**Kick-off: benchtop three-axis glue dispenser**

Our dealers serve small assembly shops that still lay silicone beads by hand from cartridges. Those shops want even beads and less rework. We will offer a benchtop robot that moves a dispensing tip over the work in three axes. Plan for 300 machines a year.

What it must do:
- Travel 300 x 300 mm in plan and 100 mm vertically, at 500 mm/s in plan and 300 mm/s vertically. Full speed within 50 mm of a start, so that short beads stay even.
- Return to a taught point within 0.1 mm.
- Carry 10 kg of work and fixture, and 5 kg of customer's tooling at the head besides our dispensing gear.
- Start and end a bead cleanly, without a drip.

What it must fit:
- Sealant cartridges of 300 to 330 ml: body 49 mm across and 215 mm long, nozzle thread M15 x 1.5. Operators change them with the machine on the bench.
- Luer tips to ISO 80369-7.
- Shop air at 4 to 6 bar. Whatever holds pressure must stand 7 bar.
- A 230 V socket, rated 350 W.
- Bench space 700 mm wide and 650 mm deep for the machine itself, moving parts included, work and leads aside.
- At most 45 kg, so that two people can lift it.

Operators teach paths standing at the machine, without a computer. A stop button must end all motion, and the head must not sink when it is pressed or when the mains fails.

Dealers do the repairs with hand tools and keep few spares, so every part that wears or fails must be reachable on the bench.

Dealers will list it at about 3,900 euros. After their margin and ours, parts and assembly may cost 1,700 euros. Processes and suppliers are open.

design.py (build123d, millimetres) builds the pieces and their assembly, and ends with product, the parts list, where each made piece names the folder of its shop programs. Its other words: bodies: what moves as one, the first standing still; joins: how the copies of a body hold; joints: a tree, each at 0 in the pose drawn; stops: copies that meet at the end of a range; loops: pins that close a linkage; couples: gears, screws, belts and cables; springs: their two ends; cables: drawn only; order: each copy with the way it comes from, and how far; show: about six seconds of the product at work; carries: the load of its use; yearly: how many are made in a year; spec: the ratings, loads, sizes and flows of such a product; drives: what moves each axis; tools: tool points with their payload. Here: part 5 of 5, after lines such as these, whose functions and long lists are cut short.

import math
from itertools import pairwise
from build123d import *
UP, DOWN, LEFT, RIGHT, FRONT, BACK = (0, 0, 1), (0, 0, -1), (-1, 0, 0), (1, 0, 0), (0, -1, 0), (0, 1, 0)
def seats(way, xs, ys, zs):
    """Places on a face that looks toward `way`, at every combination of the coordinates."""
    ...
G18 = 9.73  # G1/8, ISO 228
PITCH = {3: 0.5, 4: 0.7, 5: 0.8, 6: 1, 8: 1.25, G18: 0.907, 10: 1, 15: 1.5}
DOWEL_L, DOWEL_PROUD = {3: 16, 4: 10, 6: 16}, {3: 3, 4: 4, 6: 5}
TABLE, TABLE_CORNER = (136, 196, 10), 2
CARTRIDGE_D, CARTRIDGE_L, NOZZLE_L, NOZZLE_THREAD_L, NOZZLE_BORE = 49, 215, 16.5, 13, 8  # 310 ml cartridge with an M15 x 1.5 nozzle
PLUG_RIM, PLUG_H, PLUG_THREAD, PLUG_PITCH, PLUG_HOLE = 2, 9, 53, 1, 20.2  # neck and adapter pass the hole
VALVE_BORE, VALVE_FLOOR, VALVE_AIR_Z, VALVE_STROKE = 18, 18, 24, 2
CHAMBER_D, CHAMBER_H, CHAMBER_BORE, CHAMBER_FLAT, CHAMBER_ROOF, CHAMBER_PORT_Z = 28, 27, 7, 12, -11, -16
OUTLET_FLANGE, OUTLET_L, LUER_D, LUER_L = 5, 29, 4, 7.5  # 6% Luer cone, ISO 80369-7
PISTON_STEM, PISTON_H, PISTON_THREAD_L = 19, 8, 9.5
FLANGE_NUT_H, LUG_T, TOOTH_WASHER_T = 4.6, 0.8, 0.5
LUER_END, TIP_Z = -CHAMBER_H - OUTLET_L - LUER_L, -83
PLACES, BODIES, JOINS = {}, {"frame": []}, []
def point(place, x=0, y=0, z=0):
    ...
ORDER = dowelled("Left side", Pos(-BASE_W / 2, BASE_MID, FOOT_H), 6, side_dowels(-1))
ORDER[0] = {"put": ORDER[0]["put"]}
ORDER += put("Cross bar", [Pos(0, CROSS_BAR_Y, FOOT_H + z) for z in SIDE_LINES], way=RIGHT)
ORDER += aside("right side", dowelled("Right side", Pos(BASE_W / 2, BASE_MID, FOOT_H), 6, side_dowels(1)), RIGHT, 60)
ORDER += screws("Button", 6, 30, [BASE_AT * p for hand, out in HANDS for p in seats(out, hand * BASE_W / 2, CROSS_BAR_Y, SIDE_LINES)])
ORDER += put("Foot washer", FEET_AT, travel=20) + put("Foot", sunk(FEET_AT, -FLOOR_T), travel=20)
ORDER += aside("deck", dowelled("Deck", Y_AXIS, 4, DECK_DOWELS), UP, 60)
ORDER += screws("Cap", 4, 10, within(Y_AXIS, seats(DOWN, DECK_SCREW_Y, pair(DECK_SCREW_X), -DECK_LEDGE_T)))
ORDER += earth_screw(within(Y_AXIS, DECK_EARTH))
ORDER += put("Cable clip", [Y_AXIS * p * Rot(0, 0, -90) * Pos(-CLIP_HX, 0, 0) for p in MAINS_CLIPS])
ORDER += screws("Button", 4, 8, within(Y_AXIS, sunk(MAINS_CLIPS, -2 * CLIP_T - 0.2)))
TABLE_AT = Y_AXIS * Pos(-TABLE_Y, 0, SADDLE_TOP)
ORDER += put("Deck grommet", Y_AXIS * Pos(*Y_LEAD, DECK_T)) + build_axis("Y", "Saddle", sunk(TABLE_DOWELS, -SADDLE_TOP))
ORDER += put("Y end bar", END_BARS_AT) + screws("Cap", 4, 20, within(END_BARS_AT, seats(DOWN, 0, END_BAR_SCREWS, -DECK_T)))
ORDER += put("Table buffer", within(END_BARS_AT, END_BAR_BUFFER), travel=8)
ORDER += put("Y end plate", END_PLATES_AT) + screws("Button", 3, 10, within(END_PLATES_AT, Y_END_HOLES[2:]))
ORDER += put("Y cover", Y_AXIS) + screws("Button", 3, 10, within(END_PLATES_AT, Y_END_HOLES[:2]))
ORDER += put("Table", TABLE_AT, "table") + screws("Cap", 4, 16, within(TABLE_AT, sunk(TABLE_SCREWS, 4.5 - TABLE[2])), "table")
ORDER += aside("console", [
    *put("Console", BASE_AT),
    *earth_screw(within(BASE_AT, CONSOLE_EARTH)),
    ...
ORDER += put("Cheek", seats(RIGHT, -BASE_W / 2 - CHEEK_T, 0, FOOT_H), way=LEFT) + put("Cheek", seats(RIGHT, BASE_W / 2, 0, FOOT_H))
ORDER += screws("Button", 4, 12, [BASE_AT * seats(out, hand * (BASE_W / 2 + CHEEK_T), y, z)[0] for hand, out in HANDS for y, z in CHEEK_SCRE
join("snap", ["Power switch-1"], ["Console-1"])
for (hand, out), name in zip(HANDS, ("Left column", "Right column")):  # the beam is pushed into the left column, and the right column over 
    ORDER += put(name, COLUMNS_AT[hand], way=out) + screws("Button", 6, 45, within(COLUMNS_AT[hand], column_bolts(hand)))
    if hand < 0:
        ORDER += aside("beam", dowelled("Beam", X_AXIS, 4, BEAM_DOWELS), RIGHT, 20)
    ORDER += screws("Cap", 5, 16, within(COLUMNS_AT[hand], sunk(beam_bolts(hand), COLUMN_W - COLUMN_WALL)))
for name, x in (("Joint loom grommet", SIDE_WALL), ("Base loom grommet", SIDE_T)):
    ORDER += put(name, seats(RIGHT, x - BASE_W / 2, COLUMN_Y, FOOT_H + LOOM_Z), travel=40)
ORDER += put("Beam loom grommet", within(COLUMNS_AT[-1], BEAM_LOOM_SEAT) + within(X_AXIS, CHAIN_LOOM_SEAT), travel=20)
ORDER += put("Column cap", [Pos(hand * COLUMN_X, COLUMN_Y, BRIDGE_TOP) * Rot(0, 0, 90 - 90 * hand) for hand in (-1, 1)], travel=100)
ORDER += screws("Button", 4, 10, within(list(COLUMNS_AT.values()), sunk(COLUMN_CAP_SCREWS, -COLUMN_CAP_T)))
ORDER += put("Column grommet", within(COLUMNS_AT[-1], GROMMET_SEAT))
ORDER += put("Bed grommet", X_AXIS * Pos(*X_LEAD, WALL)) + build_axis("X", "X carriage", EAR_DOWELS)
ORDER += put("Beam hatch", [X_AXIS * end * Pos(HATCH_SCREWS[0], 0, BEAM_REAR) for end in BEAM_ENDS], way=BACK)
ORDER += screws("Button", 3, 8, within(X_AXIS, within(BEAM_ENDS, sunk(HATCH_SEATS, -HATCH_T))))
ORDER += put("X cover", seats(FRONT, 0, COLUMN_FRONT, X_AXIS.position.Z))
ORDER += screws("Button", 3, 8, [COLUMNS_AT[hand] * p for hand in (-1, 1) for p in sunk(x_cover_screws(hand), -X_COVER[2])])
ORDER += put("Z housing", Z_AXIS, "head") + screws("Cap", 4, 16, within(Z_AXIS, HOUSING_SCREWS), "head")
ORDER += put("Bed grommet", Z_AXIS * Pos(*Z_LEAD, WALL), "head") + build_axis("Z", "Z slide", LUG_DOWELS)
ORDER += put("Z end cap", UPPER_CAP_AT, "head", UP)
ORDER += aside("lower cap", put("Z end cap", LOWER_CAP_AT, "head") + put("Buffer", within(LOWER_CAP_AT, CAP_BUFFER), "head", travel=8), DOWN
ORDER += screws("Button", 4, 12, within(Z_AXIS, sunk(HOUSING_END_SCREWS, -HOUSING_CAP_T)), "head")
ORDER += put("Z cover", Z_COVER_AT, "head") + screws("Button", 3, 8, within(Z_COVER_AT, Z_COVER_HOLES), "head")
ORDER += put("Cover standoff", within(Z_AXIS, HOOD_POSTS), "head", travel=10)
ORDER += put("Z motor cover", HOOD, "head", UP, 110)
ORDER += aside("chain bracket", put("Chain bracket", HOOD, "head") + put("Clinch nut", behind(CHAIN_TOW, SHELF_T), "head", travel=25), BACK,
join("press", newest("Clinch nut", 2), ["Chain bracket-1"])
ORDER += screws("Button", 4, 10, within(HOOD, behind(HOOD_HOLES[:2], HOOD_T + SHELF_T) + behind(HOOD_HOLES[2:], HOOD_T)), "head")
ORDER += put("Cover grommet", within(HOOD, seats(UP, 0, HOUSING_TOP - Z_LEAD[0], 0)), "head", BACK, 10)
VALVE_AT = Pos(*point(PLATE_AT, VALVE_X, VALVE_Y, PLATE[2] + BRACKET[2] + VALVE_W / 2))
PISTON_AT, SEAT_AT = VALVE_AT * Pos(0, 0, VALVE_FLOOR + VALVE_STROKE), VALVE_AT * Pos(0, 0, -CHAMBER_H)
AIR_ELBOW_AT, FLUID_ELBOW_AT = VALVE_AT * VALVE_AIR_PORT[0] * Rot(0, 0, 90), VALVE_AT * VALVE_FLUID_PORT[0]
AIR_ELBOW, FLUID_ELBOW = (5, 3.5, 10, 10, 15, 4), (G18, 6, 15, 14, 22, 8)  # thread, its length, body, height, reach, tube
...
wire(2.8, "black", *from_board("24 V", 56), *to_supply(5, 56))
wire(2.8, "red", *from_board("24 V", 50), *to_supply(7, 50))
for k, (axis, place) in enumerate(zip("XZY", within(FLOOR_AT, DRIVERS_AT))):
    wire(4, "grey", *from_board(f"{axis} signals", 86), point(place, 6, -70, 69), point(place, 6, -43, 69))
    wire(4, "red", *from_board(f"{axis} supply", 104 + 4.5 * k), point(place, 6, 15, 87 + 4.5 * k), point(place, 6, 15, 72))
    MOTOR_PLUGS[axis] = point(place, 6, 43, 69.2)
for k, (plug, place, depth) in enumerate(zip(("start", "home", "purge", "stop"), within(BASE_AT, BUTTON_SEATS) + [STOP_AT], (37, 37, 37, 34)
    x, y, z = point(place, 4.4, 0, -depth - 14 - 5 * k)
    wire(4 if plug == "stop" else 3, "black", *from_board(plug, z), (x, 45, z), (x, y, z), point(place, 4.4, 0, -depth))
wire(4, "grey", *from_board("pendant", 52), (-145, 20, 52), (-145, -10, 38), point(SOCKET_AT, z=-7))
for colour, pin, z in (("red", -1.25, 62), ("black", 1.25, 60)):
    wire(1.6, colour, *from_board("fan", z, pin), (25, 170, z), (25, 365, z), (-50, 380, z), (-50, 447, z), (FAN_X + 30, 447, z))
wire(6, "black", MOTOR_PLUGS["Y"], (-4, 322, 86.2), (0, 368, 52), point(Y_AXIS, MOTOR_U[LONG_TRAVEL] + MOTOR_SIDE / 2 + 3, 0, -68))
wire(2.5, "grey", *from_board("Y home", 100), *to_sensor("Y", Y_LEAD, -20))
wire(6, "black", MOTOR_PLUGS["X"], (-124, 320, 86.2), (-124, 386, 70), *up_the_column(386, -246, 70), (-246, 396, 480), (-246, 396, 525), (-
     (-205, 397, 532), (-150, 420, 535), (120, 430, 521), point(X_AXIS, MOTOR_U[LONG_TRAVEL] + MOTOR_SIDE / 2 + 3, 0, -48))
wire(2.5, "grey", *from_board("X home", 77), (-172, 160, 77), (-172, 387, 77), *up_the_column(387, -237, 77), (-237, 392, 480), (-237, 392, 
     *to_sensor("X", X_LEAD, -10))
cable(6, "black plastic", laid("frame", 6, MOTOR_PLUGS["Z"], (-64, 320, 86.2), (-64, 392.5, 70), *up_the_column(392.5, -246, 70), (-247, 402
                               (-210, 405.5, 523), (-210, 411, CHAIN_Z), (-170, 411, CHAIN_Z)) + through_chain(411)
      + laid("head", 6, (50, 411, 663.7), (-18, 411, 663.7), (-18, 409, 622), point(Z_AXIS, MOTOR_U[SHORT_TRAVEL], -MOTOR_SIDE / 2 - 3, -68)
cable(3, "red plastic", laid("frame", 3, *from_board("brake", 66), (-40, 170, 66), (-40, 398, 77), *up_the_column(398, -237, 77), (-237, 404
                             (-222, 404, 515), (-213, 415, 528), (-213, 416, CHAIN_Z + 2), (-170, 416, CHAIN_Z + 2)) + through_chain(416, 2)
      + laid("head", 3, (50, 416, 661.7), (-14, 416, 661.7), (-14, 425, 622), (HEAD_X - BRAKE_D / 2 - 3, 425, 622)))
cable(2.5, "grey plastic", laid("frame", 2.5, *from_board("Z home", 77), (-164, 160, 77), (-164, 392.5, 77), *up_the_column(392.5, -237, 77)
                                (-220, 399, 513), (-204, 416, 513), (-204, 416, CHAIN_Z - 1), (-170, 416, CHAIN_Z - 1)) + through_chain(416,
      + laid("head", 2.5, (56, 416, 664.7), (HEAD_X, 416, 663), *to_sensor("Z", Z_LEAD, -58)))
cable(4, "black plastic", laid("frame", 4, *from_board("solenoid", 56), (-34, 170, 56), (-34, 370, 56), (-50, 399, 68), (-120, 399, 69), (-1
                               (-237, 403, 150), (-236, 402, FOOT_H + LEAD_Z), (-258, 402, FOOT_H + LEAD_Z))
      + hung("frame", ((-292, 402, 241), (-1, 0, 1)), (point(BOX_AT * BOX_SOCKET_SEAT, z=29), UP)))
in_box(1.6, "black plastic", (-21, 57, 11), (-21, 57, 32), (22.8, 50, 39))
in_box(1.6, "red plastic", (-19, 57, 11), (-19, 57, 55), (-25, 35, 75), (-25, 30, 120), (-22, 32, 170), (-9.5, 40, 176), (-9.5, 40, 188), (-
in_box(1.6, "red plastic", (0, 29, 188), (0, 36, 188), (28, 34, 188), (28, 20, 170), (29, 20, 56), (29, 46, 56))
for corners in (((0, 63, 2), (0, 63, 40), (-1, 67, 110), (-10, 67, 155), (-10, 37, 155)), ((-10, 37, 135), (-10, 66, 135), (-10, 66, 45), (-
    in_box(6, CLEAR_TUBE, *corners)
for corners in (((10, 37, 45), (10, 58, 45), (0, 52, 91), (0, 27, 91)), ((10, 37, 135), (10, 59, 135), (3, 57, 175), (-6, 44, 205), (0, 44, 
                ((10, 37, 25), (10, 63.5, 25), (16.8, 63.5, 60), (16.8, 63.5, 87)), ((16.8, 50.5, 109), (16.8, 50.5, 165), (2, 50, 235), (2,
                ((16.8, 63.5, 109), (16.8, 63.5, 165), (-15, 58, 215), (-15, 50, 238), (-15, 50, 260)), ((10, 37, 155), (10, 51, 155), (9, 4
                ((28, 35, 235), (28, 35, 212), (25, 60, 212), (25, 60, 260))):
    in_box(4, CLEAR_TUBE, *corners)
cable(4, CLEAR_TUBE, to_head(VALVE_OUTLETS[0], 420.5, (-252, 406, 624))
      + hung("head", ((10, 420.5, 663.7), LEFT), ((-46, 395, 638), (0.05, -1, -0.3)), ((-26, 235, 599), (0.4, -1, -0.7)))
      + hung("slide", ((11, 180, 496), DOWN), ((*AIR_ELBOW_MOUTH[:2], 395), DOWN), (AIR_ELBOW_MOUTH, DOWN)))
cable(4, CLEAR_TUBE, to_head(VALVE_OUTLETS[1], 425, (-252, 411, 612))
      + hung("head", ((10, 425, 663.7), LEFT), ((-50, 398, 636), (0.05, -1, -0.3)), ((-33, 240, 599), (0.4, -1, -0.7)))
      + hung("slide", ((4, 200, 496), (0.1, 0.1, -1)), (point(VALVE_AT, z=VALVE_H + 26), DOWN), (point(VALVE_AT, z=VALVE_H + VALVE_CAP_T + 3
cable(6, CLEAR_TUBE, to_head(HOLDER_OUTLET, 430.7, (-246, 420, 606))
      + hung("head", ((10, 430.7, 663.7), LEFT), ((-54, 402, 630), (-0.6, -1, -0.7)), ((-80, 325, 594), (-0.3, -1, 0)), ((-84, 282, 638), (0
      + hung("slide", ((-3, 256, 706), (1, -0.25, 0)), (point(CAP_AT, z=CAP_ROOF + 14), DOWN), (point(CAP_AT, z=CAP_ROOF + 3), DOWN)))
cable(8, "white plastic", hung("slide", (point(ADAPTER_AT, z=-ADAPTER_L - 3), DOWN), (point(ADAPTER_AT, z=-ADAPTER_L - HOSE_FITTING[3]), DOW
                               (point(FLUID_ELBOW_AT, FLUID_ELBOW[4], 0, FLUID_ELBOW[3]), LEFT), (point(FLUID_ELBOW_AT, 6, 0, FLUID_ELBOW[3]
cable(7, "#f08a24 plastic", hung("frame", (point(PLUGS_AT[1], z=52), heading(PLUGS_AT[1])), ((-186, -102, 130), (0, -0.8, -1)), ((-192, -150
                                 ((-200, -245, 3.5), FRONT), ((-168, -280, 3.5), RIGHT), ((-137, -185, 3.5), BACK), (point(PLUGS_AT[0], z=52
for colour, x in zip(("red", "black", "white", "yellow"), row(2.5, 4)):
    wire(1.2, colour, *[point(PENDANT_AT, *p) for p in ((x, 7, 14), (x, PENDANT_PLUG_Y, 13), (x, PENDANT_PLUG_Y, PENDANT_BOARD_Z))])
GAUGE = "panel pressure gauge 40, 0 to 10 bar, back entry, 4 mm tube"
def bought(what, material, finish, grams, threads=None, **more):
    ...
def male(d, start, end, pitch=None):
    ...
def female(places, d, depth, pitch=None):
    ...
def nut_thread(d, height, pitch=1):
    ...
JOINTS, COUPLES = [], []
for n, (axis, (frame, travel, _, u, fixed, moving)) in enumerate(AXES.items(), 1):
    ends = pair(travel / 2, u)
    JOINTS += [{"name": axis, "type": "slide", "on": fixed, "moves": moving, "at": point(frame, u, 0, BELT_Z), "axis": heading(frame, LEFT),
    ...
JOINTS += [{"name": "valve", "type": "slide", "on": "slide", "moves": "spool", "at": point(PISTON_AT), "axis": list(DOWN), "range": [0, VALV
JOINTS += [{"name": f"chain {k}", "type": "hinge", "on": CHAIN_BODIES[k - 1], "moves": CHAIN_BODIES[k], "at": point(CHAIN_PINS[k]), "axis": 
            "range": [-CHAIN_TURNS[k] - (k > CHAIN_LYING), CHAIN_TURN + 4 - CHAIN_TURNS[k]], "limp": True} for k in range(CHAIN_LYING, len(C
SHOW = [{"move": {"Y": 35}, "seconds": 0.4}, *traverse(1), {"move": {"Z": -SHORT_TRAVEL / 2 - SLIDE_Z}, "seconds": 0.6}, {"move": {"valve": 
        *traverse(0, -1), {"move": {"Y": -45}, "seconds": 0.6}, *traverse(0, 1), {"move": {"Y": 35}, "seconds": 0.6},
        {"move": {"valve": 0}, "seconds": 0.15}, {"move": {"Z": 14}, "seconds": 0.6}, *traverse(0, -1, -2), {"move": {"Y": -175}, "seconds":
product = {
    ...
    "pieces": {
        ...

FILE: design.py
        "D-sub plug": bought("D-sub 9 plug, moulded on the pendant's lead", "PVC", "#f07a14 plastic", 20),
        "Plug thumb screw": bought("D-sub thumb screw M3 x 18", "steel", "#f07a14 plastic", 2, male(3, -13, -18)),
        "Solenoid socket": bought("round panel socket M12 x 1, 2 pins, 5 A", "zinc", "nickel", 6, male(12, 0, -7, 1) + male(12, 7, 1.5, 1)),
        "Solenoid plug": bought("round cable plug M12 x 1, 2 contacts, 5 A", "zinc", "nickel", 12, female(seats(DOWN, 0, 0, 2), 12, 5, 1)),
        "Display": bought("colour TFT display module 2.8 inch, 320 x 240, SPI, 3.3 V", "glass", "#45464c plastic", 30),
        "Gauge": bought(GAUGE, "steel", "chrome", 70, male(40, 0, -12, 1)),
        "Gauge dial": bought(GAUGE, "aluminium", "white paint", 2),
        "Gauge pointer": bought(GAUGE, "aluminium", "black paint", 0.2),
        "Gauge nut": bought("ring nut M40 x 1", "PA6", "black plastic", 3, nut_thread(40, 5)),
        "Regulator": bought("air pressure regulator 0.5 to 7 bar, relieving, panel mount M30, push-in ports, through supply", "aluminium", "dark grey plastic", 170, male(30, 10, -1, 1.5)),
        "Regulator nut": bought("ring nut M30 x 1.5", "PA6", "#b01820 plastic", 4, nut_thread(30, 7, 1.5)),
        "Solenoid valve": bought("pneumatic solenoid valve 5/2, M5, 24 V DC 2.5 W, with elbows and silencers", "aluminium", "aluminium", 110),
        "Shut-off valve": bought("push-pull air valve 3/2, venting, panel mount M12, 4 mm tube", "brass", "nickel", 45, male(12, 8, -1, 1) + male(5, 20, 9)),
        "Shut-off knob": bought("mushroom knob 22, M5", "PA6", "black plastic", 4, female(seats(DOWN, 0, 0, 9), 5, 11)),
        "Bulkhead union 4": bought("push-in bulkhead union M10, 4 mm tube, 10 bar", "brass", "brass", 12, male(10, 0, -11, 1)),
        "Bulkhead union 6": bought("push-in bulkhead union M12, 6 mm tube, 10 bar", "brass", "brass", 16, male(12, 0, -11, 1)),
        "Bulkhead reducer": bought("push-in bulkhead union M12, 6 mm to 4 mm tube, 10 bar", "brass", "brass", 16, male(12, 0, -11, 1)),
        "Blanking plug": bought("blanking stem for a 6 mm one-touch port, 10 bar", "PBT", "black plastic", 0.6),
        "Valve air fitting": bought("push-in pneumatic fitting M5, 4 mm tube, straight, 10 bar", "brass", "nickel", 7, male(5, 0, -VALVE_FITTING[1])),
        "Cap air fitting": bought("push-in pneumatic fitting G1/8, 6 mm tube, short, 10 bar", "brass", "nickel", 16, male(G18, 0, -CAP_FITTING[1])),
        "Hose fitting": bought("compression fitting G1/8, 8 mm hose, 16 bar", "stainless steel 304", "stainless steel", 14, male(G18, 0, -HOSE_FITTING[1])),
        "Valve air elbow": bought("one-touch elbow PL4-M5, 10 bar", "PBT", "black plastic", 4, male(5, 0, -AIR_ELBOW[1])),
        "Sealant elbow": bought("one-touch elbow PL8-G01, 10 bar", "PBT", "#4a72e0 plastic", 12, male(G18, 0, -FLUID_ELBOW[1])),
        "Cartridge": bought("silicone sealant cartridge 310 ml", "HDPE", "white plastic", 370, male(15, PLUG_H, PLUG_H - NOZZLE_THREAD_L)),
        "Dispensing tip": bought("tapered dispensing tip 0.8 mm, Luer", "PP", "#a0a040 plastic", 0.3),
        "Set screw": {"bought": "ISO4026 M4x5"},
        "Pendant screw": {"bought": "TAPPING 2.9x9.5"},
        "Inlet screw": {"bought": "ISO10642 M3x10"},
        **{f"Dowel {d}x{length}": {"bought": f"ISO2338 {d}x{length}"} for d, length in DOWEL_L.items()},
        "Flange nut": bought("serrated flange nut M4, class 8, zinc plated", "steel", "zinc steel", 1.5, nut_thread(4, FLANGE_NUT_H, PITCH[4])),
        "Toothed washer": bought("serrated lock washer DIN 6798 A4.3", "spring steel", "zinc steel", 0.15),
        "Nut M5": {"bought": "ISO4032 M5"},
        "Clinch nut": {"bought": "CLINCH M3"},
        "Circlip": bought("circlip for a shaft DIN 471, 5 x 0.6", "spring steel", "blackened steel", 0.07, flexible=True),
        "Idler bearing outer ring": {"bought": "BEARING 695"},
        "Idler bearing inner ring": {"bought": "BEARING 695"},
        "Stem seal": bought("spring-energised PTFE lip seal 4 x 7 x 2.2", "PTFE", "white plastic", 0.1),
        "Plug O-ring": {"bought": "ORING 51x1.5"},
        "Neck O-ring": {"bought": "ORING 20x2"},
        "Seat O-ring": {"bought": "ORING 8x1"},
        "Piston O-ring": {"bought": "ORING 14x2"},
        "Cap O-ring": {"bought": "ORING 18x1.5"},
        **{name: {"bought": f"{standard} {name.split()[-1]}"} for kind, standard in (("Cap screw", "ISO4762"), ("Button screw", "ISO7380"))
           for name in PLACES if name.startswith(kind)},
    },
    "bodies": BODIES,
    "joins": JOINS,
    "joints": JOINTS,
    "couples": COUPLES,
    "loops": [{"between": [CHAIN_BODIES[-2], "head"], "at": point(CHAIN_PINS[-1]), "axis": list(FRONT)}],
    "stops": [{"joint": "valve", "at": 0, "between": ["Valve spool-1", "Valve seat-1"]},
              {"joint": "valve", "at": VALVE_STROKE, "between": ["Valve piston-1", "Valve cylinder-1"]}],
    "springs": [{"copy": "Valve spring-1", "from": ["slide", point(VALVE_AT, z=VALVE_FLOOR)], "to": ["spool", point(PISTON_AT, z=PISTON_STEM)]}],

    # Rated: half the holding torque on the pulley's 9.55 mm radius; peak: the holding torque, or the belt's working pull
    # Valve: the 18 mm piston at 5 bar less its spring, and at 6 bar alone
    "drives": [{"joint": "X", "by": ["X motor-1", "X motor shaft-1"], "rated": 62, "peak": 120, "speed": 500},
               {"joint": "Y", "by": ["Y motor-1", "Y motor shaft-1"], "rated": 99, "peak": 135, "speed": 500},
               {"joint": "Z", "by": ["Z motor-1", "Z motor shaft-1"], "rated": 99, "peak": 135, "speed": 300, "brake": True},
               {"joint": "valve", "by": ["Valve cylinder-1", "Valve piston-1"], "rated": 100, "peak": 150, "speed": 100}],
    "tools": [{"on": "Dispensing tip-1", "at": point(VALVE_AT, z=TIP_Z), "payload_kg": 5},
              {"on": "Table-1", "at": point(TABLE_AT, z=TABLE[2]), "payload_kg": 10}],
    # Mains, 230 V 2 A: fused inlet, filter, both poles of the rocker, power supply; earth to the filter, the bottom plate's stud and the supply,
    # and from a second stud to the deck, the console and the rear panel
    # 24 V 14.6 A from the supply to the motion board, fused 10 A; behind 1 A the fan (0.08 A) and, through the stop's first contact, the relay's coil (0.02 A)
    # 24 V through that relay and a soft-start MOSFET, 6 A: three drivers (2.8 A a phase to each motor); a stop ends their pulses at once, and their supply after 0.1 to 0.3 s
    # 24 V behind 0.75 A and the stop's second contact: Z brake (0.3 A) and air solenoid (0.1 A), each coil on its own MOSFET
    # 5 V 1 A from the board's converter: the drivers' step and direction inputs, three home sensors and the pendant; 3.3 V for controller and buttons
    "cables": CABLES,
    "order": ORDER,
    "show": SHOW,
    "carries": [{"on": ["Table-1"], "newtons": 100}],
    "spec": {"grams": 37500, "volts": 230, "watts": 350,
             "loads": [{"on": "Tool plate-1", "newtons": 50, "way": list(DOWN)},
                       *({"in": f"{name}-1", "bar": 7} for name in ("Holder cap", "Holder tube", "Outlet neck", "Valve chamber", "Valve cylinder"))],
             "flows": [{"of": "silicone sealant", "bar": 6, "in": point(FLUID_ELBOW_AT, z=-7), "out": point(VALVE_AT, z=-CHAMBER_H - OUTLET_L),
                        "open": {"valve": VALVE_STROKE}, "shut": {"valve": 0}}]},
}
